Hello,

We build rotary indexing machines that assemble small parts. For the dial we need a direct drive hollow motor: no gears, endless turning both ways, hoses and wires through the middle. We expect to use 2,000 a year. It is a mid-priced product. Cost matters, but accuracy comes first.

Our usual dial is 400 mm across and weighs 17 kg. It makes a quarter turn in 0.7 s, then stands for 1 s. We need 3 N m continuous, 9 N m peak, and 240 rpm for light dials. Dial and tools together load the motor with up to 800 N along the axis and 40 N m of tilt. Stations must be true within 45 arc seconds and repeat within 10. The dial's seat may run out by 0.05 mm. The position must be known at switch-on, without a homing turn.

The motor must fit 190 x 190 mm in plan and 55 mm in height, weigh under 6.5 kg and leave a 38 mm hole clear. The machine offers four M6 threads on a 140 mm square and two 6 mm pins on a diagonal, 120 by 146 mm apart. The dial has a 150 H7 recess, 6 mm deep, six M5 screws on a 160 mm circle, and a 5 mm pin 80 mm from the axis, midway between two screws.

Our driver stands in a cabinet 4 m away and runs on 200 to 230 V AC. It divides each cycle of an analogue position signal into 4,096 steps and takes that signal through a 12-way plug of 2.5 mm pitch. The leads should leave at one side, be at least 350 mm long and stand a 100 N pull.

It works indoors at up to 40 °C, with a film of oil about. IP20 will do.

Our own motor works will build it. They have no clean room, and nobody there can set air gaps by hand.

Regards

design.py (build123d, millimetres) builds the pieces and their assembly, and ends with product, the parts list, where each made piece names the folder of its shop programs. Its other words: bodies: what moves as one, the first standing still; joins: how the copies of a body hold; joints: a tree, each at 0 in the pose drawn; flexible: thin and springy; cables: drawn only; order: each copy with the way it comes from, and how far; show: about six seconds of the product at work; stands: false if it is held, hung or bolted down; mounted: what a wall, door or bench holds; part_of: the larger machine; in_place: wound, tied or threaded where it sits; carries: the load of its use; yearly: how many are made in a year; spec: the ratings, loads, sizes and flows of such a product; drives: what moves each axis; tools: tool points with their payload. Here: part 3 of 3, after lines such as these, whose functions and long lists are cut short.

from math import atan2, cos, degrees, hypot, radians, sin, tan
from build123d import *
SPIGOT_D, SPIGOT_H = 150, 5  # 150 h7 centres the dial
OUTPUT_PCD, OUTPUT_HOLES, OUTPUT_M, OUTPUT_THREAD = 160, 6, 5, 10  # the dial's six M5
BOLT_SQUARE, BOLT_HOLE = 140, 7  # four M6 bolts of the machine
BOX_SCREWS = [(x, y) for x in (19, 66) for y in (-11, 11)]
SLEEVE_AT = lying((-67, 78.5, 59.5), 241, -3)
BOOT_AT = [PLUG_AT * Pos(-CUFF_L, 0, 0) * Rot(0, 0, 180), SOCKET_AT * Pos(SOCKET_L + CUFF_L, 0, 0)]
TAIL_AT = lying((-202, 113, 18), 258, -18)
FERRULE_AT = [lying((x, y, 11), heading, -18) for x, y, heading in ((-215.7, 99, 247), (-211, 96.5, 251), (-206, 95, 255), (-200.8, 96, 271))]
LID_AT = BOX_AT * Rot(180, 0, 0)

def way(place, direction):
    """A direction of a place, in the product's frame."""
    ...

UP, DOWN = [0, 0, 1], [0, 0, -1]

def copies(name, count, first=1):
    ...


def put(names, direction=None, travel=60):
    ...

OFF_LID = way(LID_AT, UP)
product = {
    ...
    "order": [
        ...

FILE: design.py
        put("Lead sleeve-1", way(SLEEVE_AT, (-1, 0, 0))),
        {"group": "box", "steps": [
            put("Box base-1"),
            {"group": "board", "steps": [put("Matching board-1"), put("Resolver connector-1", way(LID_AT, (-1, 0, 0)), 20), put(["Board header-1", "Board plug-1"], OFF_LID, 20)]},
            put("@board", OFF_LID, 30), put("Box lid-1", OFF_LID, 30), put(copies("Box screw", len(BOX_SCREWS)), OFF_LID, 30)]},
        put("@box", UP),
        put("Ferrite-1", [-1, 0, 1]),
        put("Warning tag-1", UP),
        put(["Motor plug-1", "Motor socket-1"], UP),
        *[put(f"Strain relief boot-{k}", way(at, (1, 0, 0)), 10) for k, at in enumerate(BOOT_AT, 1)],
        put("Tail sleeve-1", way(TAIL_AT, (1, 0, 0))),
        put(copies("Core ferrule", len(FERRULE_AT)), UP),
    ],
    "show": [*[step for k in (1, 2, 3, 4) for step in ({"move": {"index": 90 * k}, "seconds": 0.7}, {"move": {"index": 90 * k}, "seconds": 0.4})],
             {"move": {"index": 0}, "seconds": 1.6}],
    "stands": False,
    "mounted": ["Base-1"],
    "part_of": "rotary indexing machine",
    "carries": [{"on": ["Drum-1"], "newtons": 800, "way": UP}],
    "spec": {"grams": 5500, "volts": 200, "watts": 75, "ip": 20,
             "mates": [["Drum-1", f"PCD {OUTPUT_PCD}"], ["Base-1", f"holes {BOLT_SQUARE}"]],
             "loads": [{"joint": "index", "newton_metres": 9},
                       {"on": "Drum-1", "newtons": 500, "way": UP, "at": [OUTPUT_PCD / 2, 0, SPIGOT_H]}]},  # 40 N m of tilt
}
